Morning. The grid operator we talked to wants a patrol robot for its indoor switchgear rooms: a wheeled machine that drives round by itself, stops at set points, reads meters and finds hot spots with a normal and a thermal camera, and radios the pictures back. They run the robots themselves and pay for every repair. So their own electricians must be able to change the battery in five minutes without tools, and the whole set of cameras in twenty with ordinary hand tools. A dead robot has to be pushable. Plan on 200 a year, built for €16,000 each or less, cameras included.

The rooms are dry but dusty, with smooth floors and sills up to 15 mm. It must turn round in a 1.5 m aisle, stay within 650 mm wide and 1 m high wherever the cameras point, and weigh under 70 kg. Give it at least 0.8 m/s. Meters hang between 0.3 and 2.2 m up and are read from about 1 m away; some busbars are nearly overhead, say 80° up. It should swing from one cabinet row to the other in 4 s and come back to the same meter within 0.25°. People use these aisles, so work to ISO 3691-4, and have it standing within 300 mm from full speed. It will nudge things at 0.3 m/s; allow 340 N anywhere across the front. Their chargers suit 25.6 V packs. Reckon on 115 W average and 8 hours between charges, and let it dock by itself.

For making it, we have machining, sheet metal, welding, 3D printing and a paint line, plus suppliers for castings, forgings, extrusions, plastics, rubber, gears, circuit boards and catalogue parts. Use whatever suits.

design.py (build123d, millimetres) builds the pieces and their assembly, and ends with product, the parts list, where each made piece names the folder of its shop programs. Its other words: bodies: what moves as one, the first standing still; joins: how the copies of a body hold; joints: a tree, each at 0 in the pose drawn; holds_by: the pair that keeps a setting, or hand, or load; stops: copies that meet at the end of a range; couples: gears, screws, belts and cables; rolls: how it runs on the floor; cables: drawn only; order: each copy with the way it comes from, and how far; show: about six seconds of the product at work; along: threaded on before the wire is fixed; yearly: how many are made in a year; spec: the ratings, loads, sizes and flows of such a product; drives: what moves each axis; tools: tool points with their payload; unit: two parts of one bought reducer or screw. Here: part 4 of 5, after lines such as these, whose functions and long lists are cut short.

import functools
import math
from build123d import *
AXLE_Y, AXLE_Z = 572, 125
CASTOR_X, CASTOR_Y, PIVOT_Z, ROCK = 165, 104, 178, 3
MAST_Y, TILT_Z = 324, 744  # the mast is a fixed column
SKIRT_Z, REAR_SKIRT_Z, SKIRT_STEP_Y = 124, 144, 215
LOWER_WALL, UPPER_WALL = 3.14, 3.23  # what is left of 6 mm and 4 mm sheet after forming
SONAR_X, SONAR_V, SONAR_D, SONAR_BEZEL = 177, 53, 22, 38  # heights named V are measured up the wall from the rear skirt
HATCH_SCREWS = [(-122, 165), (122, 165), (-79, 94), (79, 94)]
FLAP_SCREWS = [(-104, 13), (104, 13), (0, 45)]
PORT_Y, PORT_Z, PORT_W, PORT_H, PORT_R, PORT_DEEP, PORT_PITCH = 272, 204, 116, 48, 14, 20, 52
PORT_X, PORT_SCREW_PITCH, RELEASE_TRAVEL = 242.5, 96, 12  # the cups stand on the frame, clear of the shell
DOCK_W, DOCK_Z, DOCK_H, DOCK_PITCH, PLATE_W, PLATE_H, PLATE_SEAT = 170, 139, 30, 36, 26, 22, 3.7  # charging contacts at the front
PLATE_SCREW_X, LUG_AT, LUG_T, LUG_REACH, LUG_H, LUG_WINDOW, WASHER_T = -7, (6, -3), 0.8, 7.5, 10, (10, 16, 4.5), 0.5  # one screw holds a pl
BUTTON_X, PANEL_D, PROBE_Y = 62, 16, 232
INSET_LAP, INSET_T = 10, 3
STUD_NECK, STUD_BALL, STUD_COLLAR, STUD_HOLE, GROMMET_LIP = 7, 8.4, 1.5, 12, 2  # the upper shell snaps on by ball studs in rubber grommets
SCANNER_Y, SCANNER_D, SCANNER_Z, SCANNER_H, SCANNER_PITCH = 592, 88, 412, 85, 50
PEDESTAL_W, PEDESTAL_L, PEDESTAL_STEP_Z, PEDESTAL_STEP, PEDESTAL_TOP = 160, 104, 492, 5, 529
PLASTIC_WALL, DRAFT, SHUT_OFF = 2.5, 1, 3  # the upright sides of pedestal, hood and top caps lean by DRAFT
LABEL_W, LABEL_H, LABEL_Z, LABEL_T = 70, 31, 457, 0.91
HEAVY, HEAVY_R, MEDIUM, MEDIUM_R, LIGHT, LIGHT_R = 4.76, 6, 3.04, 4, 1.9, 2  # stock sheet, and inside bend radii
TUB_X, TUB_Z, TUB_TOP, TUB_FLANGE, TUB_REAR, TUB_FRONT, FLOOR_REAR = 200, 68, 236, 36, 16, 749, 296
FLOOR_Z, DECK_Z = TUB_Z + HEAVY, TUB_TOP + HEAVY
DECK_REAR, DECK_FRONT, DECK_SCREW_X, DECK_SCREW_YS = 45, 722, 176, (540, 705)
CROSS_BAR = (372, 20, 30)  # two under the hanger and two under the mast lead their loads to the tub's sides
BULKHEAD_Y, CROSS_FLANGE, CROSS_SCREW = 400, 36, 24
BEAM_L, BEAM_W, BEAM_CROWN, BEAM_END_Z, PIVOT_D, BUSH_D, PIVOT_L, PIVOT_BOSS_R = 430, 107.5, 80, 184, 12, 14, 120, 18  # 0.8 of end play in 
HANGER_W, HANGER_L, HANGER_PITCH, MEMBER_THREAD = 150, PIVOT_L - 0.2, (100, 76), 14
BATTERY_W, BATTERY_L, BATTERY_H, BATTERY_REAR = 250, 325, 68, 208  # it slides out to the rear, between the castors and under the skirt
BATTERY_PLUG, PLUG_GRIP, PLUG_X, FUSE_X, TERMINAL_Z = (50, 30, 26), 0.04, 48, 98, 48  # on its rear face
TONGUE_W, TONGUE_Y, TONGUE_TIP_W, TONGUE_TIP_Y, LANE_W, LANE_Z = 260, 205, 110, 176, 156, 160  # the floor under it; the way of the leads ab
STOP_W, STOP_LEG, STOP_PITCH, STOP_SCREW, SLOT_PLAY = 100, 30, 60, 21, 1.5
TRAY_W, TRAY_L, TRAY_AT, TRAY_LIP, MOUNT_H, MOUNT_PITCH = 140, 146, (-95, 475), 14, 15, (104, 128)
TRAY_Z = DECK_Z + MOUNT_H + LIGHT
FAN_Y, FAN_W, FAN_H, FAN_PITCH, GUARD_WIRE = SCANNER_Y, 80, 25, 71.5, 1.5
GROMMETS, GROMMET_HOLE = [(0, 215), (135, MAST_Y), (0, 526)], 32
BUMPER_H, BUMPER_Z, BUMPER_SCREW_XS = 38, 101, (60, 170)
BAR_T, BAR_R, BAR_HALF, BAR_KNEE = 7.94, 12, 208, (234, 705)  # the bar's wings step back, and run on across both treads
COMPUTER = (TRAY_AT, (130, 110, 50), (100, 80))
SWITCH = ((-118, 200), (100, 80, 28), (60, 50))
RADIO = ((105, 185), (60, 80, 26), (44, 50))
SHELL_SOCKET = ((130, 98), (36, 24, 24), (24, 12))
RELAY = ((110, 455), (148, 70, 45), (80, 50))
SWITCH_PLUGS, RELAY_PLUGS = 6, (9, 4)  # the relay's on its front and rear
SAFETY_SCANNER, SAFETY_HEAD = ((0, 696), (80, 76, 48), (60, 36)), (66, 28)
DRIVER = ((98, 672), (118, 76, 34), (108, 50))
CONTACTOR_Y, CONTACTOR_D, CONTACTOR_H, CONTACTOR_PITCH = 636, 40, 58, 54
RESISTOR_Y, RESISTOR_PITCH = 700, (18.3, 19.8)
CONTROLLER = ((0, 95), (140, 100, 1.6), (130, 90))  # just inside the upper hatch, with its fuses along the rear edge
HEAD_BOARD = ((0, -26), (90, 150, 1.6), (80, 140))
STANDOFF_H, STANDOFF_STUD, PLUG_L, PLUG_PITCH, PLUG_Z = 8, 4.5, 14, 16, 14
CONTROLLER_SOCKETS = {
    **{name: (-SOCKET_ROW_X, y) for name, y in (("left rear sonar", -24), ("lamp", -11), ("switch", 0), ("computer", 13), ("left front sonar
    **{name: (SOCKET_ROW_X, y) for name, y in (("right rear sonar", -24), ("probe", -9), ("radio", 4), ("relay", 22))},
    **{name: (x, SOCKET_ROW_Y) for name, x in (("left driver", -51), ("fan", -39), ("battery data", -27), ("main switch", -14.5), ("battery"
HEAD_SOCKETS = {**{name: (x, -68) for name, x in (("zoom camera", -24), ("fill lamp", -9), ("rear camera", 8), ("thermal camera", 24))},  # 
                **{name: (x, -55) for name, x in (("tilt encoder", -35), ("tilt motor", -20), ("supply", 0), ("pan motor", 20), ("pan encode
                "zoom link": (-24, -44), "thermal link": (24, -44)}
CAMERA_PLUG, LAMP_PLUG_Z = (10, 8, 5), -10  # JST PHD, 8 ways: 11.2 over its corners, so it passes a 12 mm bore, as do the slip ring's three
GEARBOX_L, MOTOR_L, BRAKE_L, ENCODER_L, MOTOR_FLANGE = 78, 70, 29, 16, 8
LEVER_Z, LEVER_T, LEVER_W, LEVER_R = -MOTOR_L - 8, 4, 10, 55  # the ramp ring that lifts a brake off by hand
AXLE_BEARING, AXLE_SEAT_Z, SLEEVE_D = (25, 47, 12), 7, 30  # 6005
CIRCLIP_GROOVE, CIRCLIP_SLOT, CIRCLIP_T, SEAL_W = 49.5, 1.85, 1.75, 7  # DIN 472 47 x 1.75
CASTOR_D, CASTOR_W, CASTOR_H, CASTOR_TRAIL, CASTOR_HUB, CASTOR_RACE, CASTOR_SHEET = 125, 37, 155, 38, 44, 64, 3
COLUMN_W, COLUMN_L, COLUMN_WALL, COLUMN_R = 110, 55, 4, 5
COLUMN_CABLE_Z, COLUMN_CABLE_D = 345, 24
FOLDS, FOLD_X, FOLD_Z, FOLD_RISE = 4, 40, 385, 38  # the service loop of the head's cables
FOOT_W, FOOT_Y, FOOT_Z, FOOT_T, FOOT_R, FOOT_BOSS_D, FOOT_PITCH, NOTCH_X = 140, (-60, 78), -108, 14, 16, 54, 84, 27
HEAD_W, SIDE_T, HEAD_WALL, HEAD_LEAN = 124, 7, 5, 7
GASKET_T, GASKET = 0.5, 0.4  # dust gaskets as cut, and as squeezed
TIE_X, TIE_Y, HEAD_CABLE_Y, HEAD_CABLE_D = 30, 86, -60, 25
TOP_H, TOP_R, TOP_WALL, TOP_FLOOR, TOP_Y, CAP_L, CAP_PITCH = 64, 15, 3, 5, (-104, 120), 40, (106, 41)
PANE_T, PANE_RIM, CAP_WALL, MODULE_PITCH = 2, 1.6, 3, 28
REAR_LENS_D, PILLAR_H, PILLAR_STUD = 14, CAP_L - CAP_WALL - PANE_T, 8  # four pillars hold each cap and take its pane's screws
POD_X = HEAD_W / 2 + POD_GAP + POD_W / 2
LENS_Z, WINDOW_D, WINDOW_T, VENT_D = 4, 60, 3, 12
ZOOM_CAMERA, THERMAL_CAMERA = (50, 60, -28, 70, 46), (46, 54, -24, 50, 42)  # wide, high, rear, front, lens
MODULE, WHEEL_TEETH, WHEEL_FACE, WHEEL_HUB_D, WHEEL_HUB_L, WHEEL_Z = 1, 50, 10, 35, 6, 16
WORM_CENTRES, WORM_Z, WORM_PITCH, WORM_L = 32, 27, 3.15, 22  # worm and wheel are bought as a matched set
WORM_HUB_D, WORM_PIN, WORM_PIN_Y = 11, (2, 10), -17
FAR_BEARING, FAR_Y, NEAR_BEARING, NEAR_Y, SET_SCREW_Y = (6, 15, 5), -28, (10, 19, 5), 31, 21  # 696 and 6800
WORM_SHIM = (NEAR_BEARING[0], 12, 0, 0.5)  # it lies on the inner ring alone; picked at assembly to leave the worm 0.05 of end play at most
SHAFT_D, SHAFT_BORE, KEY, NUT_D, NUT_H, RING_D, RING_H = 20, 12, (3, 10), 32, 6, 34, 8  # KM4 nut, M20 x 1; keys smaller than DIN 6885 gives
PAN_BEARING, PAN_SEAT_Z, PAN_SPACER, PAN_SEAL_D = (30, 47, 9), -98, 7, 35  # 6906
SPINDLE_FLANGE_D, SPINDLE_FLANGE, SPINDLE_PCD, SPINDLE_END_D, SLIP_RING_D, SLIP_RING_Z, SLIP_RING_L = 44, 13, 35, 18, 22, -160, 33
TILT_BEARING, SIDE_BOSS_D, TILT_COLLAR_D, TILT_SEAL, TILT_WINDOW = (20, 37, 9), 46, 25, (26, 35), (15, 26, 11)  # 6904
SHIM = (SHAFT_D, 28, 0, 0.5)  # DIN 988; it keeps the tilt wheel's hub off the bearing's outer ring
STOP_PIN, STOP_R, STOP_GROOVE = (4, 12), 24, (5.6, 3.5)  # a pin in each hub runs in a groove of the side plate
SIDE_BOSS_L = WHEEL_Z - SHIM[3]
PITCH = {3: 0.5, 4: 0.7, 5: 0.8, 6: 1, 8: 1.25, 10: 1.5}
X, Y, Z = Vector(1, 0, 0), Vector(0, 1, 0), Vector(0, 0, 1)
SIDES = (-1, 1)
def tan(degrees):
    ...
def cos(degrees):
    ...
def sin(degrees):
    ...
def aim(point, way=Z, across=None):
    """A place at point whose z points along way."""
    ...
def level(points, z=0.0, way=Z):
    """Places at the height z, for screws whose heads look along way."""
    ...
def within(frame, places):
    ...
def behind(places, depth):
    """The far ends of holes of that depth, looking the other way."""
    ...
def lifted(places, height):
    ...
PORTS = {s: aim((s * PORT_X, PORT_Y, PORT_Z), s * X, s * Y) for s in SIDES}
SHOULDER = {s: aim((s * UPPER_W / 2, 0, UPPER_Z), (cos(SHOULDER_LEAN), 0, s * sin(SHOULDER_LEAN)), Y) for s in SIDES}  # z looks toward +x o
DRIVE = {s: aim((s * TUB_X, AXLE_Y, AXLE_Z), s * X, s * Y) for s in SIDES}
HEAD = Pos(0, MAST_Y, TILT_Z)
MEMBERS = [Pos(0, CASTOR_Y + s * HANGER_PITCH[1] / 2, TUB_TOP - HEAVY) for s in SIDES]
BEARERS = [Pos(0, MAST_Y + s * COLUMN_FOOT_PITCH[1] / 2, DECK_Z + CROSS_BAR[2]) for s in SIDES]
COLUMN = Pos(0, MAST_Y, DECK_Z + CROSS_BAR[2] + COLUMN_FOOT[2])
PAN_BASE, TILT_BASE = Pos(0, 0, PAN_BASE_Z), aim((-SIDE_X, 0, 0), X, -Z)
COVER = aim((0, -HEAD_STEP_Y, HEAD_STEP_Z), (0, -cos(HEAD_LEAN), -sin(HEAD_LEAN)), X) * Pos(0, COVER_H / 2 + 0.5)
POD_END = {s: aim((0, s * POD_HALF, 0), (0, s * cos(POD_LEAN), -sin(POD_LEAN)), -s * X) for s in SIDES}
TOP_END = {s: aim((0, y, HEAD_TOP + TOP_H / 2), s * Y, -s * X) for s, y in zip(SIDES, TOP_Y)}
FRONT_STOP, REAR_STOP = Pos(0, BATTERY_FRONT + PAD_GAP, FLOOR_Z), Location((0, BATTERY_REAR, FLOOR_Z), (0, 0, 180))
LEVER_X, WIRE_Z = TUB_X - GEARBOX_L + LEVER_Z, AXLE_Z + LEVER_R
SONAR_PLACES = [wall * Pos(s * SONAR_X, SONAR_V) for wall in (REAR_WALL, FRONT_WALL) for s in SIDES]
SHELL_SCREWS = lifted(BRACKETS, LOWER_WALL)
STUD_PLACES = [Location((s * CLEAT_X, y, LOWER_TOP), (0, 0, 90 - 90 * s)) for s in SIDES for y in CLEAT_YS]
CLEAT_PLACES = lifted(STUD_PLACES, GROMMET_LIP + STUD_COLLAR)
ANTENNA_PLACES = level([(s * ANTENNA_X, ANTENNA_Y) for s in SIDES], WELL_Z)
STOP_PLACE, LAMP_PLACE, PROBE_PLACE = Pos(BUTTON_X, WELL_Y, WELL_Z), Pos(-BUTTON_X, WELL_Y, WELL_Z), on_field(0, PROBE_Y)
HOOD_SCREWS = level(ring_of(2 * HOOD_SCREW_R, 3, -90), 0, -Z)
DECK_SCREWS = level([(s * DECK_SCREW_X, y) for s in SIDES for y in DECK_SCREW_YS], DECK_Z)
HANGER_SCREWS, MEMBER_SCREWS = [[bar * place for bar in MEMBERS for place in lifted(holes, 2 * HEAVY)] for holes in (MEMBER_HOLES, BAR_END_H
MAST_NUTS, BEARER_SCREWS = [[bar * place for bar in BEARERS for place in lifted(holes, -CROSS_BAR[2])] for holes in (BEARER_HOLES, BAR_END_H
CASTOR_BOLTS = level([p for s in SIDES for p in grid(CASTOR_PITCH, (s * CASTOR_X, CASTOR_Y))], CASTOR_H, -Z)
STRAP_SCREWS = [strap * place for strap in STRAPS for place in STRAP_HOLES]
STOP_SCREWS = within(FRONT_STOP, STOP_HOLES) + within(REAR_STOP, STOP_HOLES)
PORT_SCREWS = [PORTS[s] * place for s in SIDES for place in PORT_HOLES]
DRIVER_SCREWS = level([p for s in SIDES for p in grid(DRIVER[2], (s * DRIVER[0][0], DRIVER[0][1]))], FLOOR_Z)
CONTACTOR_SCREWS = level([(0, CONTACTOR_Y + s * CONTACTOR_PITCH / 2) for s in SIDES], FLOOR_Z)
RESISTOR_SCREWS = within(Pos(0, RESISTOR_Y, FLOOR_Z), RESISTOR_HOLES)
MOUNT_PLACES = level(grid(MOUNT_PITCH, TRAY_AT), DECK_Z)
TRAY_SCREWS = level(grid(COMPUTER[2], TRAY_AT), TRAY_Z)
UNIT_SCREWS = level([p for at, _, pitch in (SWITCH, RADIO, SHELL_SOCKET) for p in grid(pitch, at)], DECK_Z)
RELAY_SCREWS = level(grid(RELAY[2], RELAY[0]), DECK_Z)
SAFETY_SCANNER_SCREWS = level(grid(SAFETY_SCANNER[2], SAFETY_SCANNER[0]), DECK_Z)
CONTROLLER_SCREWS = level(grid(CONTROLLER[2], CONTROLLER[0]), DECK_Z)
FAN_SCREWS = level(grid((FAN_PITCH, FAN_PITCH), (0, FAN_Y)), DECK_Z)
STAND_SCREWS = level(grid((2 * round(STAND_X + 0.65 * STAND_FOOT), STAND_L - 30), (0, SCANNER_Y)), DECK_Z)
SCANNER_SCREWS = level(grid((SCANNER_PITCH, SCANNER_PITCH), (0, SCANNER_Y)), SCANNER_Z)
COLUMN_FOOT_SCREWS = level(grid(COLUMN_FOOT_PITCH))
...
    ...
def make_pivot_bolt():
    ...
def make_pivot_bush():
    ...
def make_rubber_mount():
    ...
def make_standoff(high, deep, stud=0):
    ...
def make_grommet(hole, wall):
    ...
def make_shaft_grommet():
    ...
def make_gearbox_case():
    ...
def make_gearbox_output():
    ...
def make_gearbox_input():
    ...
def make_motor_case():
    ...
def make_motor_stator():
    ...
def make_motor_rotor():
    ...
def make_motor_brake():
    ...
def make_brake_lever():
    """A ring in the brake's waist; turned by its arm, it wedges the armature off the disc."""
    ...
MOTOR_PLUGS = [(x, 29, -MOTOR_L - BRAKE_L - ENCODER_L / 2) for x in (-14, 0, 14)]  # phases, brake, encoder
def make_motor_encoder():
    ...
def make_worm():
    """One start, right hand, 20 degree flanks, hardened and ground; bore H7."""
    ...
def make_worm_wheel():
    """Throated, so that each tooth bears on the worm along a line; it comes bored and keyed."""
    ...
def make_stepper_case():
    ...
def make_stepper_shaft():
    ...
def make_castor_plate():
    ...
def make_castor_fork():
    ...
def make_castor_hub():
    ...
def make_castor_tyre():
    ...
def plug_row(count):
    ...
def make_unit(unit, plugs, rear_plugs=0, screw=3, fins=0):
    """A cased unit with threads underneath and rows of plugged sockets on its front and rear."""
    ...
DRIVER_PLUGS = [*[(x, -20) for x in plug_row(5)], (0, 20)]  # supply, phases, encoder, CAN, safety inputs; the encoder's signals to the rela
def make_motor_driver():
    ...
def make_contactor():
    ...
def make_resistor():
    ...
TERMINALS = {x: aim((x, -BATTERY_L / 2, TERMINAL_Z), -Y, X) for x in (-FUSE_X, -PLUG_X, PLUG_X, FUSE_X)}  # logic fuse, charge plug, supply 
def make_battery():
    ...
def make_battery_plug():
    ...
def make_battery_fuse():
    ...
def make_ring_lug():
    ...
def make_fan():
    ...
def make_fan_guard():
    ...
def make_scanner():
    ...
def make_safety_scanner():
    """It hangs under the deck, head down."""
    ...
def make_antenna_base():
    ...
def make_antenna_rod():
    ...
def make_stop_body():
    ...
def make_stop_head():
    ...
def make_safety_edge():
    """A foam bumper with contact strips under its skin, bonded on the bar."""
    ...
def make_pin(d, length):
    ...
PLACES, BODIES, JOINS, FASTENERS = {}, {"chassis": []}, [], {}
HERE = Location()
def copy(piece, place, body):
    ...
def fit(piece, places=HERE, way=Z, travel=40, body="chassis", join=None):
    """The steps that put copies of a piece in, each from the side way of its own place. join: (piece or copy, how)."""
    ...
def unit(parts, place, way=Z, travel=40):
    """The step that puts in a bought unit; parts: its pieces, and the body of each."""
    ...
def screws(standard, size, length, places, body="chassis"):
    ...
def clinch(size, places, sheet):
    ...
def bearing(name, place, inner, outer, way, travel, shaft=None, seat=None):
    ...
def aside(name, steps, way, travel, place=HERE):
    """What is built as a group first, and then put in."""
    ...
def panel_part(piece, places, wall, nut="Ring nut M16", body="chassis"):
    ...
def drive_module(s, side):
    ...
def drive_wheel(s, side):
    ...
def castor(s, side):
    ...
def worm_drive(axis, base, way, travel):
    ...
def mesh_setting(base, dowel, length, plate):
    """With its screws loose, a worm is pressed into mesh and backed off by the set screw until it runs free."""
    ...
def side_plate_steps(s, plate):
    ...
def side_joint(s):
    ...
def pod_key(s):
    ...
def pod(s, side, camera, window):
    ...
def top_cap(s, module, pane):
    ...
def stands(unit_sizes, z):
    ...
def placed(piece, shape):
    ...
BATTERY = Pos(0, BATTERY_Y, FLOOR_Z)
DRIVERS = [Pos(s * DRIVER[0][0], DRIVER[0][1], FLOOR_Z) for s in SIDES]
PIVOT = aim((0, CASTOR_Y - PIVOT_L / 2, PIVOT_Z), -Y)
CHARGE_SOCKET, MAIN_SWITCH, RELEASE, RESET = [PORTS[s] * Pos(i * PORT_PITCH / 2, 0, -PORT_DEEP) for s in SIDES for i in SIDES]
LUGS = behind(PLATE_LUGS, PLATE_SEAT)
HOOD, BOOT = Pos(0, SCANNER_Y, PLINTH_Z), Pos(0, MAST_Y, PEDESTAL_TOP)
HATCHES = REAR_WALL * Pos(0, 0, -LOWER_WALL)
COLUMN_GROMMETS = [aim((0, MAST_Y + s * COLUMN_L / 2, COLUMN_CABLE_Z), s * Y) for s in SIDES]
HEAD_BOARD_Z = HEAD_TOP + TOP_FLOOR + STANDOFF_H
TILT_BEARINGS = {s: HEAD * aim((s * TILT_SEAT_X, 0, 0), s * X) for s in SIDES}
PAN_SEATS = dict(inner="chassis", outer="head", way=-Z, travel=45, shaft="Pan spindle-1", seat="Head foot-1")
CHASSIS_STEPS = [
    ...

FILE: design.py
    *aside("front stop", [*fit("Battery stop", FRONT_STOP), *fit("Battery pad", FRONT_STOP * aim((0, 0, STOP_LEG / 2 + 4), -Y, X), Z, 10, join=("Battery stop", "glue"))], Z, 180),
    *screws("ISO7380", 5, 10, lifted(STRAP_SCREWS, LIGHT) + lifted(STOP_SCREWS[:2], MEDIUM)),
    *drive_module(-1, "left"),
    *drive_module(1, "right"),
    *fit("Motor driver", DRIVERS, Z, 180),
    *fit("Contactor", Pos(0, CONTACTOR_Y, FLOOR_Z), Z, 180),
    *screws("ISO4762", 4, 8, lifted(DRIVER_SCREWS + CONTACTOR_SCREWS, 3)),
    *fit("Precharge resistor", Pos(0, RESISTOR_Y, FLOOR_Z), Z, 180),
    *screws("ISO7380", 3, 6, lifted(RESISTOR_SCREWS, 2)),
    *aside("dock", [
        *fit("Dock block", DOCK),
        *fit("Charge plate", within(DOCK, lifted(DOCK_PLATES, -PLATE_SEAT)), Z, 10),
        *screws("ISO7380", 4, 10, within(DOCK, behind(PLATE_SCREWS, DOCK_T - 7))),
        *fit("Ring lug", within(DOCK, LUGS), Z, 15),
        *fit("Wave washer", within(DOCK, lifted(LUGS, LUG_T)), Z, 15),
        *screws("ISO7380", 4, 6, within(DOCK, lifted(LUGS, LUG_T + WASHER_T)))], Y, 20),
    *screws("ISO4762", 4, 16, within(DOCK, lifted(DOCK_SCREWS, -6))),
    *aside("bumper", [*fit("Bumper bar"), *fit("Safety edge", HERE, Y, 60, join=("Bumper bar", "glue"))], Y, 60),
    *screws("ISO4762", 5, 16, lifted(BUMPER_SCREWS, BAR_T)),
    *aside("left port", [*fit("Port cup", PORTS[-1]), *panel_part("Charge socket", [CHARGE_SOCKET], PLASTIC_WALL), *panel_part("Main switch", [MAIN_SWITCH], PLASTIC_WALL)], -X, 30),
    *aside("right port", [
        *fit("Port cup", PORTS[1]),
        *unit({"Release body": "chassis", "Release knob": "release knob"}, RELEASE),
        *fit("Ring nut M16", behind([RELEASE], PLASTIC_WALL), Z, 32),
        *panel_part("Reset button", [RESET], PLASTIC_WALL)], X, 30),
    *screws("ISO7380", 4, 30, PORT_SCREWS),
    *aside("deck", [
        *fit("Deck"),
        *clinch(6, behind(MAST_NUTS, HEAVY), "Deck"),
        *fit("Deck grommet", level(GROMMETS, DECK_Z), Z, 12, join=("Deck", "snap")),
        *fit("Safety relay", stands(RELAY, DECK_Z)),
        *fit("Safety scanner", stands(SAFETY_SCANNER, TUB_TOP), -Z),
        *fit("Ethernet switch", stands(SWITCH, DECK_Z)), *fit("Radio", stands(RADIO, DECK_Z)), *fit("Shell socket", stands(SHELL_SOCKET, DECK_Z)),
        *screws("ISO7380", 3, 10, behind(UNIT_SCREWS, HEAVY)),
        *screws("ISO7380", 4, 10, behind(RELAY_SCREWS, HEAVY) + SAFETY_SCANNER_SCREWS)], Z, 90),
    *screws("ISO7380", 5, 12, DECK_SCREWS),
    *fit("Beam hanger", HERE, -Z, 100),
    *fit("Cross member", MEMBERS, -Z, 100),
    *screws("ISO7380", 6, 20, HANGER_SCREWS + MEMBER_SCREWS),
    *aside("castor beam", [
        *fit("Castor beam", body="beam"),
        *fit("Pivot bush", [aim((0, CASTOR_Y + s * BEAM_W / 2, PIVOT_Z), s * Y) for s in SIDES], Z, 10, "beam", ("Castor beam", "press")),
        *castor(-1, "left"), *castor(1, "right"),
        *screws("ISO4762", 8, 20, lifted(CASTOR_BOLTS, CASTOR_SHEET), "beam"),
        *fit("Lock nut M8", behind(CASTOR_BOLTS, HEAVY), Z, 15, "beam")], -Z, 60),
    *fit("Pivot bolt", PIVOT * Pos(0, 0, (HANGER_L - PIVOT_L) / 2), Z, 140),
    {"put": [copy("Lock nut M10", behind([PIVOT], PIVOT_L + (PIVOT_L - HANGER_L) / 2)[0], "chassis")], "path": [[0, 20, 0], [0, 0, -60], [0, -200, 0]]},
    *drive_wheel(-1, "left"),
    *drive_wheel(1, "right")]

DECK_STEPS = [
    *fit("Mast bearer", BEARERS),
    *screws("ISO4762", 5, 45, lifted(BEARER_SCREWS, CROSS_BAR[2])),
    *aside("column", [
        *fit("Column foot", COLUMN),
        *fit("Column", COLUMN, Z, 45),
        *screws("ISO7380", 5, 12, within(COLUMN, COLUMN_SCREWS)),
        *fit("Column grommet", COLUMN_GROMMETS, Z, 10, join=("Column", "snap"))], Z, 20),
    *screws("ISO4762", 6, 50, within(COLUMN, COLUMN_FOOT_SCREWS)),
    *fit("Rubber mount", MOUNT_PLACES, Z, 12),
    *aside("tray", [*fit("Electronics tray"), *fit("Computer", stands(COMPUTER, TRAY_Z)), *screws("ISO7380", 3, 6, behind(TRAY_SCREWS, LIGHT))], Z, 30),
    *screws("ISO7380", 4, 6, lifted(MOUNT_PLACES, MOUNT_H + LIGHT)),
    *fit("Stud standoff", CONTROLLER_SCREWS, Z, 10),
    *fit("Controller board", stands(CONTROLLER, DECK_Z + STANDOFF_H)),
    *screws("ISO7380", 3, 6, lifted(CONTROLLER_SCREWS, STANDOFF_H + CONTROLLER[1][2])),
    *fit("Fan", Pos(0, FAN_Y, DECK_Z)),
    *fit("Fan guard", Pos(0, FAN_Y, DECK_Z + FAN_H)),
    *screws("ISO7380", 4, 35, lifted(FAN_SCREWS, FAN_H + GUARD_WIRE)),
    *aside("scanner", [*fit("Scanner stand"), *fit("Laser scanner", Pos(0, SCANNER_Y, SCANNER_Z)), *screws("ISO7380", 4, 8, behind(SCANNER_SCREWS, MEDIUM))], Z, 40),
    *screws("ISO7380", 4, 8, lifted(STAND_SCREWS, MEDIUM))]

UPPER_STEPS = [
    *fit("Upper shell"),
    *fit("Shoulder inset", SHOULDER[-1] * Pos(0, 0, UPPER_WALL), Z, 30, join=("Upper shell", "glue")),
    *fit("Shoulder inset", SHOULDER[1] * Pos(0, 0, -UPPER_WALL - INSET_T), -Z, 30, join=("Upper shell", "glue")),
    *[step for k, place in enumerate(CLEAT_PLACES, 1) for step in aside(f"cleat {k}", [*fit("Shell cleat", place, join=("Upper shell", "glue")), *clinch(5, [place * Pos(0, 0, LIGHT)], "Shell cleat")], -Z, 50)],
    *fit("Ball stud", CLEAT_PLACES, -Z, 10),
    *[step for place in ANTENNA_PLACES for step in unit({"Antenna base": "chassis", "Antenna rod": "chassis"}, place)],
    *unit({"Stop button body": "chassis", "Stop button head": "stop button"}, STOP_PLACE),
    *fit("Status lamp", LAMP_PLACE),
    *fit("Ring nut M16", behind([*ANTENNA_PLACES, STOP_PLACE, LAMP_PLACE], UPPER_WALL), Z, 32),
    *panel_part("Climate probe", [PROBE_PLACE], UPPER_WALL, "Ring nut M12"),
    *fit("Pedestal cover", join=("Upper shell", "glue")),
    *fit("Name plate", aim((0, MAST_Y - PEDESTAL_L / 2, LABEL_Z), (0, -cos(DRAFT), sin(DRAFT)), X), Z, 10, join=("Pedestal cover", "glue")),
    *aside("hood", [*fit("Scanner hood", HOOD), *fit("Insert M3", within(HOOD, HOOD_SCREWS), Z, 8, join=("Scanner hood", "press"))], Z, 20),
    *screws("ISO7380", 3, 8, within(HOOD, lifted(HOOD_SCREWS, UPPER_WALL)))]

SHELL_STEPS = [
    *aside("lower body", [
        *fit("Lower shell"),
        *aside("hatch frame", [
            *fit("Hatch frame", HATCHES * Pos(0, 0, -MEDIUM), join=("Lower shell", "glue")),
            *clinch(4, within(HATCHES, level(HATCH_SCREWS + FLAP_SCREWS, -MEDIUM, -Z)), "Hatch frame")], -Z, 60, HATCHES),
        *fit("Band", join=("Lower shell", "glue")),
        *fit("Stud grommet", STUD_PLACES, Z, 10, join=("Lower shell", "snap")),
        *[step for place in SONAR_PLACES for step in unit({"Sonar bezel": "chassis", "Sonar face": "chassis"}, place)],
        *fit("Ring nut M22", behind(SONAR_PLACES, LOWER_WALL), Z, 26)], Z, 540),
    *screws("ISO7380", 4, 10, SHELL_SCREWS),
    # The sonars are plugged from above; the upper shell's five leads through the upper hatch, once that shell is on
    *aside("upper body", UPPER_STEPS, Z, 330),
    *fit("Neck boot", BOOT, Z, 110, join=("Pedestal cover", "glue")),
    *fit("Left corner guard", Pos(0, 0, REAR_SKIRT_Z), -Z, 8, join=("Lower shell", "glue")),
    *fit("Right corner guard", Pos(0, 0, REAR_SKIRT_Z), -Z, 8, join=("Lower shell", "glue")),
    *fit("Upper hatch", HATCHES), *fit("Lower hatch", HATCHES),
    *screws("ISO7380", 4, 10, within(HATCHES, level(HATCH_SCREWS, MEDIUM))),
    *screws("ISO7380", 4, 8, within(HATCHES, level(FLAP_SCREWS, LIGHT)))]
JOINS += [[f"Ball stud-{n}", f"Stud grommet-{n}", "snap"] for n in range(1, len(STUD_PLACES) + 1)]
JOINS += [[f"Antenna rod-{n}", f"Antenna base-{n}", "glue"] for n in (1, 2)]  # the rods come potted in their bases

HEAD_STEPS = [
    *aside("head", [
        *fit("Head foot", HEAD, body="head"),
        *bearing("Pan bearing", HEAD * Pos(0, 0, PAN_WHEEL_Z - PAN_BEARING[2]), **PAN_SEATS),
        *fit("Pan spacer", HEAD * Pos(0, 0, PAN_SEAT_Z + PAN_BEARING[2]), -Z),
        *bearing("Pan bearing", HEAD * Pos(0, 0, PAN_SEAT_Z), **PAN_SEATS),
        *fit("Circlip", HEAD * Pos(0, 0, PAN_SEAT_Z - CIRCLIP_T), -Z, 20, "head", ("Head foot", "snap")),
        *fit("Pan seal", HEAD * Pos(0, 0, FOOT_Z), -Z, 15, "head", ("Head foot", "press")),
        *fit("Pan spindle", HEAD, -Z, 75),
        *fit("Shaft key", HEAD * PAN_BASE * WHEEL_KEY_PLACE * Pos(0, 0, -KEY_DEEP), Z, 3, join=("Pan spindle", "press")),
        *fit("Worm wheel", HEAD * Pos(0, 0, PAN_WHEEL_Z)),
        *fit("Shaft nut", HEAD * Pos(0, 0, PAN_NUT_Z)),
        *fit("Pan code ring", HEAD * PAN_BASE * Pos(0, 0, RING_Z), Z, 15, join=("Pan spindle", "glue")),
        *fit("Head body", HEAD, Z, 60, "head"),
        *screws("ISO4762", 4, 16, within(HEAD, lifted(FOOT_SCREWS, -FOOT_COUNTERBORE)), "head"),
        *worm_drive("pan", PAN_BASE, X, 60),
        *mesh_setting(PAN_BASE, "Pan dowel", PAN_DOWEL_L, "Head foot"),
        *screws("ISO4762", 4, 25, within(HEAD * Pos(0, 0, FOOT_Z + FOOT_COUNTERBORE), CARRIER_HOLES), "head"),
        *side_joint(-1),
        *aside("tilt axis", [
            *side_plate_steps(-1, "Left side plate"),
            *aside("tilt shaft", [  # both camera leads are laid in it now, with their plugs on
                *fit("Tilt shaft", HEAD * TILT_SHAFT, body="pods"),
                *fit("Shaft grommet", HEAD * TILT_SHAFT * WINDOW_PLACE, Z, 10, "pods", ("Tilt shaft", "glue")),
                *fit("Tilt code ring", HEAD * TILT_BASE * Pos(0, 0, RING_Z), -Z, 85, "pods", ("Tilt shaft", "glue")),
                *fit("Shaft key", HEAD * TILT_SHAFT * TILT_KEYS[0] * Pos(0, 0, -KEY_DEEP), Z, 6, "pods", ("Tilt shaft", "press")),
                *fit("Worm wheel", HEAD * TILT_BASE * Pos(0, 0, WHEEL_Z), -Z, 70, "pods"),
                *fit("Shim", HEAD * TILT_BASE * Pos(0, 0, SIDE_BOSS_L), -Z, 50, "pods")], X, 55),
            *worm_drive("tilt", TILT_BASE, -Z, 40),
            *mesh_setting(TILT_BASE, "Tilt dowel", TILT_DOWEL_L, "Left side plate"),
            *screws("ISO7380", 4, 16, within(HEAD * TILT_BASE, lifted(CARRIER_HOLES, SIDE_T)), "head")], -X, 150),
        *screws("ISO4762", 4, 16, within(HEAD, SIDE_PLACES[-1]), "head"),
        *side_joint(1),
        *bearing("Tilt bearing", TILT_BEARINGS[1], "pods", "head", Z, 45, "Tilt shaft-1"),
        *pod_key(-1), *pod_key(1),
        *aside("right side", side_plate_steps(1, "Right side plate"), X, 55),
        *screws("ISO4762", 4, 16, within(HEAD, SIDE_PLACES[1]), "head"),
        *aside("top housing", [
            *fit("Top housing", HEAD, body="head"),
            *aside("head board", [
                *fit("Head board", HEAD * stands(HEAD_BOARD, HEAD_BOARD_Z), body="head"),
                *fit("Standoff", within(HEAD, behind(HEAD_BOARD_SCREWS, TOP_FLOOR)), -Z, 10, "head"),
                *screws("ISO7380", 3, 5, within(HEAD, behind(HEAD_BOARD_SCREWS, TOP_FLOOR + STANDOFF_H + HEAD_BOARD[1][2])), "head")], -Y, 180),
            *screws("ISO10642", 3, 8, within(HEAD, HEAD_BOARD_SCREWS), "head"),
            *top_cap(1, "Fill lamp", "Front pane")], Z, 20),
        *screws("ISO4762", 4, 75, within(HEAD, TIE_SCREWS), "head"),
        *pod(-1, "left", "Zoom camera", "Glass window"),
        *pod(1, "right", "Thermal camera", "Germanium window"),
        *aside("plug", [
            *fit("Column plug", HEAD),
            *unit({"Slip ring stator": "chassis", "Slip ring rotor": "head"}, HEAD * Pos(0, 0, SLIP_RING_Z), -Z, 60),
            *screws("ISO4026", 4, 12, lifted([HEAD * SLIP_RING_SCREW], 12))], -Z, 20),
        *screws("ISO4762", 4, 50, within(HEAD, SPINDLE_SCREWS)),
        # The leads are passed up through the service opening and plugged at the housing's open rear end; then both are closed
        *top_cap(-1, "Rear camera", "Rear pane"),
        *fit("Cover gasket", HEAD * COVER, Z, 50, "head"),
        *fit("Service cover", HEAD * COVER * Pos(0, 0, GASKET), Z, 50, "head"),
        *screws("ISO7380", 4, 10, within(HEAD * COVER, lifted(COVER_SCREWS, GASKET + MEDIUM)), "head")], Z, 80),
    *fit("Neck screw", within(HEAD, NECK_PLACES), Z, 10)]

BATTERY_STEPS = [
    *aside("battery", [*fit("Battery", BATTERY), *fit("Logic fuse", BATTERY * TERMINALS[-FUSE_X], Z, 30), *fit("Battery fuse", BATTERY * TERMINALS[FUSE_X], Z, 30)], -Y, 560),
    *fit("Battery stop", REAR_STOP, Y, 230),
    *fit("Thumb screw", lifted(STOP_SCREWS[2:], MEDIUM), Z, 14),
    *fit("Charge plug", BATTERY * TERMINALS[-PLUG_X], Z, 15, join=("Battery", "press")),
    *fit("Supply plug", BATTERY * TERMINALS[PLUG_X], Z, 15, join=("Battery", "press"))]


# ---- Cables
RED, DARK, GREY, BLUE, ORANGE = "red rubber", "black rubber", "grey rubber", "blue rubber", "orange rubber"


def course(d, body, corners, frame=HERE):
    """The points of a cable that runs straight from corner to corner, with bends as wide as the straights allow, up to a radius of 7 d."""
    points = [(frame * Pos(corner)).position for corner in corners]
    legs = [b - a for a, b in zip(points, points[1:])]
    turns = [0, *[tan(a.get_angle(b) / 2) for a, b in zip(legs, legs[1:])], 0]
    room = [(leg.length - 1) / max(a + b, 0.01) for leg, a, b in zip(legs, turns, turns[1:])]
    stations = [(points[0], legs[0])]
    for k in range(1, len(legs)):
        reach = turns[k] * min(7 * d, room[k - 1], room[k])
        stations += [(points[k] - legs[k - 1].normalized() * reach, legs[k - 1]), (points[k] + legs[k].normalized() * reach, legs[k])]
    return [[body, [round(v, 2) for v in point], [round(v, 4) for v in way.normalized()]] for point, way in [*stations, (points[-1], legs[-1])]]


def cable(d, finish, *corners, body="chassis", frame=HERE):
    return {"d": d, "finish": finish, "through": course(d, body, corners, frame)}


def head_cable(d, finish, *corners):
    return cable(d, finish, *corners, body="head", frame=HEAD)


def out_of(place, start, end):
    """Two corners on the axis behind a part."""
    return [(place * Pos(0, 0, -depth)).position for depth in (start, end)]


def above(x, y, z, level_z):
    return [(x, y, level_z), (x, y, z)]


def to_controller(socket, z, shift=0):
    x, y = CONTROLLER_SOCKETS[socket]
    return above(CONTROLLER[0][0] + x + shift, CONTROLLER[0][1] + y, DECK_Z + STANDOFF_H + CONTROLLER[1][2], z)


def to_head_board(socket, z):
    x, y = HEAD_SOCKETS[socket]
    return above(x, HEAD_BOARD[0][1] + y, HEAD_BOARD_Z + HEAD_BOARD[1][2], z)


def to_driver(s, plug, z, shift=0):
    x, y = DRIVER_PLUGS[plug]
    return above(s * DRIVER[0][0] + x + shift, DRIVER[0][1] + y, FLOOR_Z + DRIVER[1][2] + PLUG_L, z)


def from_unit(sizes, plugs, plug, y, z=None, base=DECK_Z):
    """From a plug on the unit's front or rear, whichever looks toward y; with z, on up to that height."""
    (x, middle), (_, length, _), _ = sizes
    x += plug_row(plugs)[plug]
    return [(x, v, base + PLUG_Z) for v in (middle + math.copysign(length / 2 + PLUG_L, y - middle), y)] + [(x, y, z)] * bool(z)


def to_relay(plug, y, z=None):
    return from_unit(RELAY, RELAY_PLUGS[y < RELAY[0][1]], plug, y, z)[::-1]


def from_switch(plug, z):
    return from_unit(SWITCH, SWITCH_PLUGS, plug, 132, z)


def from_computer(plug, z):
    return from_unit(COMPUTER, 3, plug, 392, z, TRAY_Z)


def from_battery_plug(x, z):
    return above(x, BATTERY_REAR - BATTERY_PLUG[1] / 2, FLOOR_Z + TERMINAL_Z + BATTERY_PLUG[2] / 2, z)[::-1]


def from_battery(x, y):
    """Out of a plug in a bow that lets it be lifted clear, and forward over the battery."""
    plug, top = from_battery_plug(x, LANE_Z + 30)
    return [plug, top, (x, top[1] + 42, top[2]), (x, top[1] + 90, LANE_Z), (x, y, LANE_Z)]


def up_column(x, y):
    """To the slip ring, in folds that pay out 230 mm: the head lifts until its plug stands well clear of the column."""
    swings = [x, *[FOLD_X * (-1) ** k for k in range(FOLDS)], 0]
    folds = [(swing, MAST_Y + y, FOLD_Z + k * FOLD_RISE) for k in range(FOLDS + 1) for swing in swings[k:k + 2]]
    return [(x, MAST_Y + y, COLUMN_CABLE_Z), *folds, (0, MAST_Y + y, TILT_Z + SLIP_RING_Z - 16)]


def brake_wire(s, side):
    """From the knob in its sheath to the bulkhead, and on to the arm of a brake."""
    start, bend = out_of(RELEASE * Pos(2 * s, 0), 21, PORT_X - PORT_DEEP - s * LEVER_X)
    sheath = course(3.5, "chassis", [start - X * 6, bend, (s * LEVER_X, BULKHEAD_Y - 60, WIRE_Z), (s * LEVER_X, BULKHEAD_Y, WIRE_Z)])
    return {"d": 3.5, "finish": DARK, "through": [["release knob", list(start), [-1, 0, 0]], *sheath, [f"{side} brake lever", [s * LEVER_X, AXLE_Y - LEVER_W / 2, WIRE_Z], [0, 1, 0]]]}


def lamp_cable(s, rear):
    """From a pod's lamp to its socket on the camera."""
    start, bend = out_of(Pos(s * POD_X, 0, 0) * POD_END[1] * Pos(0, 0, GASKET) * POD_LAMP_PLACE, 26, 40)
    x, y = s * (POD_X + 34), rear - CAMERA_PLUG[1]
    return cable(2.5, DARK, start, bend, (x, 50, bend.Z), (x, y - 14, bend.Z), (x, y - 14, LAMP_PLUG_Z), (s * POD_X, y - 14, LAMP_PLUG_Z), (s * POD_X, y, LAMP_PLUG_Z), body="pods", frame=HEAD)


def from_motor(s, plug, z):
    return above(*(DRIVE[s] * Pos(0, 0, -GEARBOX_L) * Pos(MOTOR_PLUGS[plug])).position, z)[::-1]


def from_contactor(x, y, z):
    return above(x, CONTACTOR_Y + y, FLOOR_Z + CONTACTOR_H + 12, z)[::-1]


def pod_cable(s, rear, socket):
    """Through the hollow tilt shaft and out of its window, with a loop that takes up the tilt."""
    x = TILT_WINDOW[0] + 5 * s
    inside = [(s * POD_X, rear - CAMERA_PLUG[1], LENS_Z), (s * POD_X, -70, LENS_Z), (s * 95, -70, 0), (s * 95, 0, 0), (x, 0, 0), (x, 0, 15)]
    beyond = [(6 * s, HEAD_CABLE_Y + 5, 30), (6 * s, HEAD_CABLE_Y + 5, 86), *to_head_board(socket, 86)]
    loop = [["head", list((HEAD * Pos(x, y, z)).position), way] for y, z, way in ((-14, 29, [0, -1, 0]), (-28, 14, [0, 0, -1]), (-28, -6, [0, 0, -1]), (-41, -19, [0, -1, 0]), (-54, -6, [0, 0, 1]))]
    return {"d": 3, "finish": GREY, "through": course(3, "pods", inside, HEAD) + loop + course(3, "head", beyond, HEAD)}


def slip_ring_lead(x, socket, z):
    """Up the spindle's bore; the three plugs are staggered, and pass it one after another."""
    y = HEAD_CABLE_Y + 9
    return head_cable(2.5, GREY, (x, 0, SLIP_RING_Z + SLIP_RING_L + 12), (x, 0, -24), (x, y, -12), (x, y, z), *to_head_board(socket, z))


LUG_ENDS = [(DOCK * lug * Pos(0, -LUG_REACH, LUG_H)).position for lug in LUGS]
STUD_Z, RESISTOR_Z, SCANNER_PLUG = FLOOR_Z + CONTACTOR_H + 6, FLOOR_Z + 7.5, (0, SAFETY_SCANNER[0][1] - SAFETY_SCANNER[1][1] / 2 - PLUG_L, TUB_TOP - PLUG_Z)
POWER_CABLES = [
    cable(5.5, RED, *from_battery(35, 600), *from_contactor(11, 0, 182)[::-1]),
    cable(3.6, RED, *from_contactor(-13, 0, 172), (-132.5, 625, 172), *to_driver(-1, 0, 172, -2.5)),
    cable(3.6, RED, *from_contactor(-9, 0, 194), *to_driver(1, 0, 194, 2.5)),
    cable(3.6, DARK, *from_battery(28, 606), (0, 606, 167), (-127.5, 606, 167), *to_driver(-1, 0, 160, 2.5)),
    cable(3.6, DARK, *from_battery(53, 615), *to_driver(1, 0, LANE_Z, -2.5)),
    cable(2, RED, (-25, RESISTOR_Y, RESISTOR_Z), (-35, RESISTOR_Y, RESISTOR_Z), (-35, 680, 100), (-30, CONTACTOR_Y, STUD_Z), (-16.5, CONTACTOR_Y, STUD_Z)),
    cable(2, RED, (25, RESISTOR_Y, RESISTOR_Z), (35, RESISTOR_Y, RESISTOR_Z), (35, 680, 100), (28, CONTACTOR_Y + 12, STUD_Z), (5.5, CONTACTOR_Y + 12, STUD_Z)),
    cable(2.6, RED, *from_battery_plug(60, 204), (5, 212, 204), (5, 212, 280), *to_controller("battery", 280, 2)),
    cable(2.6, DARK, *from_battery_plug(67, 210), (2, 220, 210), (2, 220, 286), *to_controller("battery", 286, -2)),
    cable(3, GREY, *from_battery_plug(-69, 200), (-5, 208, 200), (-5, 208, 274), *to_controller("battery data", 274)),
    cable(4, DARK, *out_of(MAIN_SWITCH, 17, 55), (-140, 217, PORT_Z), (-6, 217, 208), (-6, 217, 292), *to_controller("main switch", 292)),
    cable(4, DARK, *out_of(CHARGE_SOCKET, 17, 45), (-150, 255, 175), (-120, 182, 175), *above(-64, 182, FLOOR_Z + TERMINAL_Z + BATTERY_PLUG[2] / 2, 175)),
    *[cable(3, RED if k < 2 else DARK, end, (end.X, 730 - 3 * k, end.Z), (x, 680 - 3 * k, end.Z), (x, 655, end.Z), *from_battery(x, 620)[::-1]) for k, (end, x) in enumerate(zip(LUG_ENDS, (-28, -35, -53, -60)))]]

DRIVE_CABLES = [
    cable(6, ORANGE, *from_motor(-1, 0, 192), *to_driver(-1, 1, 192)),
    cable(6, ORANGE, *from_motor(1, 0, 206), *to_driver(1, 1, 206)),
    cable(4, GREY, *from_motor(-1, 2, 204), *to_driver(-1, 2, 204)),
    cable(4, GREY, *from_motor(1, 2, 192), (98, 600, 192), *to_driver(1, 2, 192)),
    cable(3, GREY, *from_motor(-1, 1, 214), (-2, 526, 214), (-2, 526, 262), *to_relay(1, 526)),
    cable(3, GREY, *from_motor(1, 1, 214), (5, 530, 214), (5, 530, 258), *to_relay(2, 532)),
    cable(3.5, GREY, *to_driver(-1, 3, 176)[::-1], (-116, 668, 200), (-116, 668, 318), (-70, 400, 318), (-70, 250, 318), *to_controller("left driver", 300)),
    cable(3.5, GREY, *to_driver(1, 3, 160)[::-1], (120, 660, 200), (120, 660, 304), (122, 530, 304), (74, 390, 304), (74, 260, 304), *to_controller("right driver", 296)),
    brake_wire(-1, "left"),
    brake_wire(1, "right")]

SAFETY_CABLES = [
    cable(4.5, GREY, SCANNER_PLUG, (0, 590, SCANNER_PLUG[2]), (0, 535, 214), (0, 535, 268), *to_relay(3, 540)),
    cable(3.5, GREY, *from_contactor(0, 12, 184), (48, 645, 212), (113, 668, 212), (113, 668, 286), *to_relay(4, 528, 286)),
    cable(3, GREY, *out_of(BUMPER, -BAR_T, 24), (120, 725, BUMPER_Z), (120, 690, 150), (120, 676, 200), (120, 676, 320), *to_relay(5, 528, 320)),
    cable(3, GREY, *to_driver(1, 4, 170)[::-1], (127, 668, 200), (127, 668, 284), *to_relay(6, 528, 284)),
    cable(3, GREY, *to_driver(-1, 4, 214)[::-1], (-8, 527, 220), (-8, 527, 312), *to_relay(7, 522, 312)),
    cable(3.5, GREY, *to_driver(-1, 5, 222)[::-1], (-40, 520, 222), (2, 518, 222), (2, 518, 282), *to_relay(0, 518, 282)),
    cable(3.5, GREY, *to_driver(1, 5, 274)[::-1], (150, 690, 274), *to_relay(8, 528, 284)),
    cable(4.5, GREY, *to_relay(0, 391, 292)[::-1], (86, 250, 292), *to_controller("relay", 288)),
    cable(4, GREY, *out_of(STOP_PLACE, 30, 46), *from_unit(SHELL_SOCKET, 1, 0, 56, 290)[::-1]),
    cable(4, GREY, *above(*SHELL_SOCKET[0], DECK_Z + SHELL_SOCKET[1][2], 298)[::-1], *to_relay(1, 391, 298)),
    cable(2.5, GREY, *out_of(RELEASE * Pos(0, 5.5), 26, 50), (131, 319, 212), (131, 319, 284), *to_relay(2, 394, 284)),
    cable(2.5, GREY, *out_of(RESET, 17, 50), (139, 327, PORT_Z), (139, 327, 284), *to_relay(3, 394, 284))]

SENSOR_CABLES = [
    cable(3, DARK, *out_of(SONAR_PLACES[0], 24, 39), (-SONAR_X, 42, 272), *to_controller("left rear sonar", 272)),
    cable(3, DARK, *out_of(SONAR_PLACES[1], 24, 39), (SONAR_X, 42, 272), (150, 72, 272), *to_controller("right rear sonar", 272)),
    cable(3, DARK, *out_of(SONAR_PLACES[3], 24, 36), (-SONAR_X, DECK_FRONT + 4, 284), (-SONAR_X, 118, 284), *to_controller("left front sonar", 284)),
    cable(3, DARK, *out_of(SONAR_PLACES[2], 24, 36), (SONAR_X, DECK_FRONT + 4, 308), (165, 505, 308), (120, 260, 308), *to_controller("right front sonar", 304)),
    cable(2.5, DARK, (-FAN_W / 2, FAN_Y, 255), (-60, FAN_Y, 255), (-60, 560, 312), (-64, 400, 312), (-64, 250, 312), *to_controller("fan", 306)),
    cable(3, DARK, *out_of(LAMP_PLACE, 30, 46), *to_controller("lamp", 280)),
    cable(3, DARK, *out_of(PROBE_PLACE, 24, 60), *to_controller("probe", 318)),
    cable(3, DARK, (4, SCANNER_Y, SCANNER_Z - 16), (4, SCANNER_Y, 318), (66, 400, 318), (66, 260, 318), *to_controller("scanner", 304)),
    cable(3, BLUE, (-4, SCANNER_Y, SCANNER_Z - 16), (-4, SCANNER_Y, 324), (-142, 400, 324), *from_switch(1, 300)[::-1]),
    cable(3, DARK, *out_of(ANTENNA_PLACES[0], 30, 46), (-140, 30, 298), (-110, 30, 316), (97, 30, 316), *from_unit(RADIO, 2, 0, 118, 304)[::-1]),
    cable(3, DARK, *out_of(ANTENNA_PLACES[1], 30, 46), (160, 118, 290), *from_unit(RADIO, 2, 1, 118, 284)[::-1])]

DATA_CABLES = [
    cable(4, GREY, *from_computer(1, 300), (-95, 250, 296), *to_controller("computer", 292)),
    cable(3, BLUE, *from_computer(0, 294), *from_switch(0, 290)[::-1]),
    cable(3, BLUE, *from_unit(RADIO, 2, 0, 251, 282), (-126, 251, 282), *from_switch(2, 278)[::-1]),
    cable(3, DARK, *from_switch(5, 274), *to_controller("switch", 274)),
    cable(3, DARK, *from_unit(RADIO, 2, 1, 251, 278), (104, 100, 278), *to_controller("radio", 278)),
    cable(3, BLUE, *from_switch(3, 310), (-110, 200, 330), (-5, 262, COLUMN_CABLE_Z), *up_column(-5, -2)),
    cable(3, BLUE, *from_switch(4, 310), (-94, 190, 330), (0, 256, COLUMN_CABLE_Z), *up_column(0, -5.5)),
    cable(4, GREY, *to_controller("head", 300)[::-1], (5, 250, COLUMN_CABLE_Z), *up_column(5, 2)),
    cable(3, DARK, *from_computer(2, COLUMN_CABLE_Z), (-3, 392, COLUMN_CABLE_Z), *up_column(-3, 6))]

HEAD_CABLES = [
    slip_ring_lead(0, "supply", 82),
    slip_ring_lead(-2.7, "zoom link", 90),
    slip_ring_lead(2.7, "thermal link", 90),
    head_cable(3, DARK, (WORM_CENTRES, 68, -35), (WORM_CENTRES, 68, 20), (35, 30, 24), (35, -45, 24), (35, -70, 5), (4, -67, 5), (4, -67, 76), *to_head_board("pan motor", 76)),
    head_cable(3, DARK, (-1, 68, -WORM_CENTRES), (20, 68, -WORM_CENTRES), (20, 68, 10), (-10, 40, 24), (-14, -40, 24), (-35, -70, 5), (-4, -67, 5), (-4, -67, 76), *to_head_board("tilt motor", 76)),
    head_cable(2.5, DARK, (26, -22, -41), (26, -22, -28), (26, -62, -24), (9, -61, 0), (9, -61, 72), (22, -77, 72), *to_head_board("pan encoder", 72)),
    head_cable(2.5, DARK, (-11, -32, -28), (-11, -58, -24), (-8.5, -60, 10), (-8.5, -60, 72), (-22, -77, 72), *to_head_board("tilt encoder", 72)),
    pod_cable(-1, ZOOM_CAMERA[2], "zoom camera"),
    pod_cable(1, THERMAL_CAMERA[2], "thermal camera"),
    lamp_cable(-1, ZOOM_CAMERA[2]),
    lamp_cable(1, THERMAL_CAMERA[2]),
    head_cable(3, DARK, *out_of(TOP_END[-1], 10 - CAP_WALL, 14), (18, -66, 64), (34, -30, 69), (14, -30, 93), *to_head_board("rear camera", 93)),  # the slack lets the cap hang aside
    head_cable(3, DARK, *out_of(TOP_END[1], 10 - CAP_WALL, 30), (-9, 20, 93), *to_head_board("fill lamp", 93))]


def threads(d, pitch, spans, male=False):
    """spans: (place, depth) of each thread."""
    return [{"male": male, "d": d, "pitch": pitch, "from": list(place.position), "to": list((place * Pos(0, 0, -depth)).position)} for place, depth in spans]


def tapped(size, places, depth):
    return threads(size, PITCH[size], [(place, depth) for place in places])


def fine(d, top, depth, male=True):
    return threads(d, 1, [(Pos(0, 0, top), depth)], male)


def made(piece, material, finish, **more):
    return {piece: {"folder": piece.lower().replace(" ", "_"), "material": material, "finish": finish, **more}}


def bought(piece, name, material, finish, grams, **more):
    return {piece: {"bought": name, "material": material, "finish": finish, "grams": grams, **more}}


def hinge(name, on, at, axis, moves=None, **more):
    return {"name": name, "type": "hinge", "on": on, "moves": moves or name, "at": list(at), "axis": list(axis), **more}


SHEET_ALU, BAR_ALU, PROFILE_ALU, STAINLESS = "aluminium 5052-H32", "aluminium 6061-T6", "aluminium 6063-T6", "stainless steel 304"
WHITE, BLACK, RUBBER = "#eef1f5 paint", "#1c1c1e paint", "black rubber"
GEARBOX = "planetary gearbox 60 mm, two stages, 40:1, 40 N m"
SERVO = "brushless servo motor 60 mm, 24 V 200 W, 0.64 N m at 3000 rpm, with 0.4 N m spring brake, hand release and 2500-line safety encoder"
CASTOR = "plate castor with dark fork and grey rubber tread, wheel 125 x 37, 155 high, 100 kg"
STEPPER_MOTOR = "hybrid stepper motor with plug socket, NEMA 17, 34 long, 1.2 A, 0.26 N m"
SLIP_RING = "capsule slip ring 22 mm, 18 ways 2 A with two links of 100 Mbit/s Ethernet, on three plugged leads"
PULL_KNOB = "pull knob for two Bowden wires, 16 mm hole, 12 mm stroke, locked by a twist, with a contact"
STOP_BUTTON = "low emergency stop switch for a 16 mm hole, red mushroom 30 mm, latching, 2 NC"
SONAR = "ultrasonic range sensor M22, 40 kHz, 5 V"
ANTENNA = "glass-fibre rod antenna 2.4 and 5 GHz, 227 mm, with N bulkhead M16"
PAN_BALL_BEARING, TILT_BALL_BEARING = "ball bearing 6906-2RS, 30 x 47 x 9", "ball bearing 6904-2RS, 20 x 37 x 9"

if __name__ == "__main__":
    assembly = Compound(children=[
        *placed("Chassis tub", make_chassis_tub()),  # Chassis tub
        *placed("Bulkhead", make_bulkhead()),  # Bulkhead
        *placed("Front plate", make_front_plate()),  # Front plate
        *placed("Deck", make_deck()),  # Deck
        *placed("Cross member", make_cross_member()),  # Cross member
        *placed("Mast bearer", make_mast_bearer()),  # Mast bearer
        *placed("Shell bracket", make_shell_bracket()),  # Shell bracket
        *placed("Castor beam", make_castor_beam()),  # Castor beam
        *placed("Beam hanger", make_beam_hanger()),  # Beam hanger
        *placed("Battery strap", make_battery_strap()),  # Battery strap
        *placed("Battery pad", make_battery_pad()),  # Battery pad
        *placed("Battery stop", make_battery_stop()),  # Battery stop
        *placed("Electronics tray", make_electronics_tray()),  # Electronics tray
        *placed("Scanner stand", make_scanner_stand()),  # Scanner stand
        *placed("Bumper bar", make_bumper_bar()),  # Bumper bar
        *placed("Dock block", make_dock_block()),  # Dock block
        *placed("Charge plate", make_charge_plate()),  # Charge plate
        *placed("Axle housing", make_axle_housing()),  # Axle housing
        *placed("Axle", make_axle()),  # Axle
        *placed("Axle sleeve", make_axle_sleeve()),  # Axle sleeve
        *placed("Wheel rim", make_wheel_rim()),  # Wheel rim
        *placed("Tyre", make_tyre()),  # Tyre
        *placed("Column", make_column()),  # Column
        *placed("Column foot", make_column_foot()),  # Column foot
        *placed("Column plug", make_column_plug()),  # Column plug
        *placed("Lower shell", make_lower_shell()),  # Lower shell
        *placed("Upper shell", make_upper_shell()),  # Upper shell
        *placed("Shoulder inset", make_shoulder_inset()),  # Shoulder inset
        *placed("Shell cleat", make_shell_cleat()),  # Shell cleat
        *placed("Hatch frame", make_hatch_frame()),  # Hatch frame
        *placed("Upper hatch", make_upper_hatch()),  # Upper hatch
        *placed("Lower hatch", make_lower_hatch()),  # Lower hatch
        *placed("Port cup", make_port_cup()),  # Port cup
        *placed("Left corner guard", make_left_corner_guard()),  # Left corner guard
        *placed("Right corner guard", make_right_corner_guard()),  # Right corner guard
        *placed("Pedestal cover", make_pedestal_cover()),  # Pedestal cover
        *placed("Name plate", make_name_plate()),  # Name plate
        *placed("Neck boot", make_neck_boot()),  # Neck boot
        *placed("Scanner hood", make_scanner_hood()),  # Scanner hood
        *placed("Pan spindle", make_pan_spindle()),  # Pan spindle
        *placed("Pan spacer", make_pan_spacer()),  # Pan spacer
        *placed("Head foot", make_head_foot()),  # Head foot
        *placed("Head body", make_head_body()),  # Head body
        *placed("Side gasket", make_side_gasket()),  # Side gasket
        *placed("Left side plate", make_left_side_plate()),  # Left side plate
        *placed("Right side plate", make_right_side_plate()),  # Right side plate
        *placed("Service cover", make_service_cover()),  # Service cover
        *placed("Cover gasket", make_cover_gasket()),  # Cover gasket
        *placed("Worm carrier", make_worm_carrier()),  # Worm carrier
        *placed("Worm shaft", make_worm_shaft()),  # Worm shaft
        *placed("Tilt shaft", make_tilt_shaft()),  # Tilt shaft
        *placed("Pod hub", make_pod_hub()),  # Pod hub
        *placed("Pod screw", make_pod_screw()),  # Pod screw
        *placed("Pod tube", make_pod_tube()),  # Pod tube
        *placed("Pod front cap", make_pod_front_cap()),  # Pod front cap
        *placed("Left pod rear cap", make_left_pod_rear_cap()),  # Left pod rear cap
        *placed("Right pod rear cap", make_right_pod_rear_cap()),  # Right pod rear cap
        *placed("Pod gasket", make_pod_gasket()),  # Pod gasket
        *placed("Camera sled", make_camera_sled()),  # Camera sled
        *placed("Top housing", make_top_housing()),  # Top housing
        *placed("Top cap", make_top_cap()),  # Top cap
        *placed("Rear pane", make_rear_pane()),  # Rear pane
        *placed("Front pane", make_front_pane()),  # Front pane
        *placed("Controller board", make_controller_board()),  # Controller board
        *placed("Head board", make_head_board()),  # Head board
        *placed("Band", make_band()),  # Band
        *placed("Gearbox case", make_gearbox_case()),  # Gearbox case
        *placed("Gearbox output", make_gearbox_output()),  # Gearbox output
        *placed("Gearbox input", make_gearbox_input()),  # Gearbox input
        *placed("Motor case", make_motor_case()),  # Motor case
        *placed("Motor stator", make_motor_stator()),  # Motor stator
        *placed("Motor rotor", make_motor_rotor()),  # Motor rotor
        *placed("Motor brake", make_motor_brake()),  # Motor brake
        *placed("Brake lever", make_brake_lever()),  # Brake lever
        *placed("Motor encoder", make_motor_encoder()),  # Motor encoder
        *placed("Castor plate", make_castor_plate()),  # Castor plate
        *placed("Castor fork", make_castor_fork()),  # Castor fork
        *placed("Castor hub", make_castor_hub()),  # Castor hub
        *placed("Castor tyre", make_castor_tyre()),  # Castor tyre
        *placed("Worm", make_worm()),  # Worm
        *placed("Worm wheel", make_worm_wheel()),  # Worm wheel
        *placed("Stepper case", make_stepper_case()),  # Stepper case
        *placed("Stepper shaft", make_stepper_shaft()),  # Stepper shaft
        *placed("Axle bearing inner ring", make_inner_ring(*AXLE_BEARING)),  # Axle bearing inner ring
        *placed("Axle bearing outer ring", make_outer_ring(*AXLE_BEARING)),  # Axle bearing outer ring
        *placed("Worm bearing inner ring", make_inner_ring(*NEAR_BEARING)),  # Worm bearing inner ring
        *placed("Worm bearing outer ring", make_outer_ring(*NEAR_BEARING)),  # Worm bearing outer ring
        *placed("Worm end bearing inner ring", make_inner_ring(*FAR_BEARING)),  # Worm end bearing inner ring
        *placed("Worm end bearing outer ring", make_outer_ring(*FAR_BEARING)),  # Worm end bearing outer ring
        *placed("Pan bearing inner ring", make_inner_ring(*PAN_BEARING)),  # Pan bearing inner ring
        *placed("Pan bearing outer ring", make_outer_ring(*PAN_BEARING)),  # Pan bearing outer ring
        *placed("Tilt bearing inner ring", make_inner_ring(*TILT_BEARING)),  # Tilt bearing inner ring
        *placed("Tilt bearing outer ring", make_outer_ring(*TILT_BEARING)),  # Tilt bearing outer ring
        *placed("Axle seal", make_shaft_seal(SLEEVE_D, AXLE_BEARING[1])),  # Axle seal
        *placed("Pan seal", make_shaft_seal(PAN_SEAL_D, PAN_BEARING[1])),  # Pan seal
        *placed("Tilt seal", make_shaft_seal(*TILT_SEAL)),  # Tilt seal
        *placed("Circlip", make_circlip()),  # Circlip
        *placed("Wheel key", make_wheel_key()),  # Wheel key
        *placed("Shaft key", make_key(*KEY)),  # Shaft key
        *placed("Shaft nut", make_slotted_nut(SHAFT_D, NUT_D, NUT_H)),  # Shaft nut
        *placed("Shim", make_ring(*SHIM)),  # Shim
        *placed("Worm shim", make_ring(*WORM_SHIM)),  # Worm shim
        *placed("Wave spring", make_wave_spring()),  # Wave spring
        *placed("Wheel washer", make_ring(9, 36, 0, 3)),  # Wheel washer
        *placed("Wave washer", make_ring(4.3, 9, 0, WASHER_T)),  # Wave washer
        *placed("Thumb screw", make_thumb_screw()),  # Thumb screw
        *placed("Ball stud", make_ball_stud()),  # Ball stud
        *placed("Wire adjuster", make_wire_adjuster()),  # Wire adjuster
        *placed("Pivot bolt", make_pivot_bolt()),  # Pivot bolt
        *placed("Pivot bush", make_pivot_bush()),  # Pivot bush
        *placed("Lock nut M8", make_lock_nut(8, 13, 6.8, 9.2)),  # Lock nut M8
        *placed("Lock nut M10", make_lock_nut(10, 16, 8.4, 11.4)),  # Lock nut M10
        *placed("Clinch nut M4", make_clinch_nut(4)),  # Clinch nut M4
        *placed("Clinch nut M5", make_clinch_nut(5)),  # Clinch nut M5
        *placed("Clinch nut M6", make_clinch_nut(6)),  # Clinch nut M6
        *placed("Insert M3", make_ring(3, 4, -4, 0)),  # Insert M3
        *placed("Dowel", make_pin(DOWEL_D, DOWEL_L)),  # Dowel
        *placed("Pan dowel", make_pin(DOWEL_D, PAN_DOWEL_L)),  # Pan dowel
        *placed("Tilt dowel", make_pin(DOWEL_D, TILT_DOWEL_L)),  # Tilt dowel
        *placed("Stop pin", make_pin(*STOP_PIN)),  # Stop pin
        *placed("Spring pin", make_spring_pin(*WORM_PIN)),  # Spring pin
        *placed("Neck screw", make_screw("ISO7380", 4, 8)),  # Neck screw
        *placed("Ring nut M12", make_slotted_nut(12, 16, 3)),  # Ring nut M12
        *placed("Ring nut M16", make_slotted_nut(PANEL_D, 22, 4)),  # Ring nut M16
        *placed("Ring nut M22", make_slotted_nut(SONAR_D, 28, 4)),  # Ring nut M22
        *placed("Rubber mount", make_rubber_mount()),  # Rubber mount
        *placed("Pillar", make_standoff(PILLAR_H, 8, PILLAR_STUD)),  # Pillar
        *placed("Stud standoff", make_standoff(STANDOFF_H, 5.5, STANDOFF_STUD)),  # Stud standoff
        *placed("Standoff", make_standoff(STANDOFF_H, STANDOFF_H)),  # Standoff
        *placed("Deck grommet", make_grommet(GROMMET_HOLE, HEAVY)),  # Deck grommet
        *placed("Column grommet", make_grommet(COLUMN_CABLE_D, COLUMN_WALL)),  # Column grommet
        *placed("Stud grommet", make_grommet(STUD_HOLE, LOWER_WALL)),  # Stud grommet
        *placed("Shaft grommet", make_shaft_grommet()),  # Shaft grommet
        *placed("Battery", make_battery()),  # Battery
        *placed("Battery fuse", make_battery_fuse()),  # Battery fuse
        *placed("Logic fuse", make_battery_fuse()),  # Logic fuse
        *placed("Supply plug", make_battery_plug()),  # Supply plug
        *placed("Charge plug", make_battery_plug()),  # Charge plug
        *placed("Ring lug", make_ring_lug()),  # Ring lug
        *placed("Motor driver", make_motor_driver()),  # Motor driver
        *placed("Contactor", make_contactor()),  # Contactor
        *placed("Precharge resistor", make_resistor()),  # Precharge resistor
        *placed("Safety relay", make_unit(RELAY, *RELAY_PLUGS, screw=4)),  # Safety relay
        *placed("Computer", make_unit(COMPUTER, 0, 3, fins=11)),  # Computer
        *placed("Ethernet switch", make_unit(SWITCH, 0, SWITCH_PLUGS)),  # Ethernet switch
        *placed("Radio", make_unit(RADIO, 2, 2)),  # Radio
        *placed("Shell socket", make_unit(SHELL_SOCKET, 0, 1)),  # Shell socket
        *placed("Fan", make_fan()),  # Fan
        *placed("Fan guard", make_fan_guard()),  # Fan guard
        *placed("Laser scanner", make_scanner()),  # Laser scanner
        *placed("Safety scanner", make_safety_scanner()),  # Safety scanner
        *placed("Safety edge", make_safety_edge()),  # Safety edge
        *placed("Antenna base", make_antenna_base()),  # Antenna base
        *placed("Antenna rod", make_antenna_rod()),  # Antenna rod
        *placed("Stop button body", make_stop_body()),  # Stop button body
        *placed("Stop button head", make_stop_head()),  # Stop button head
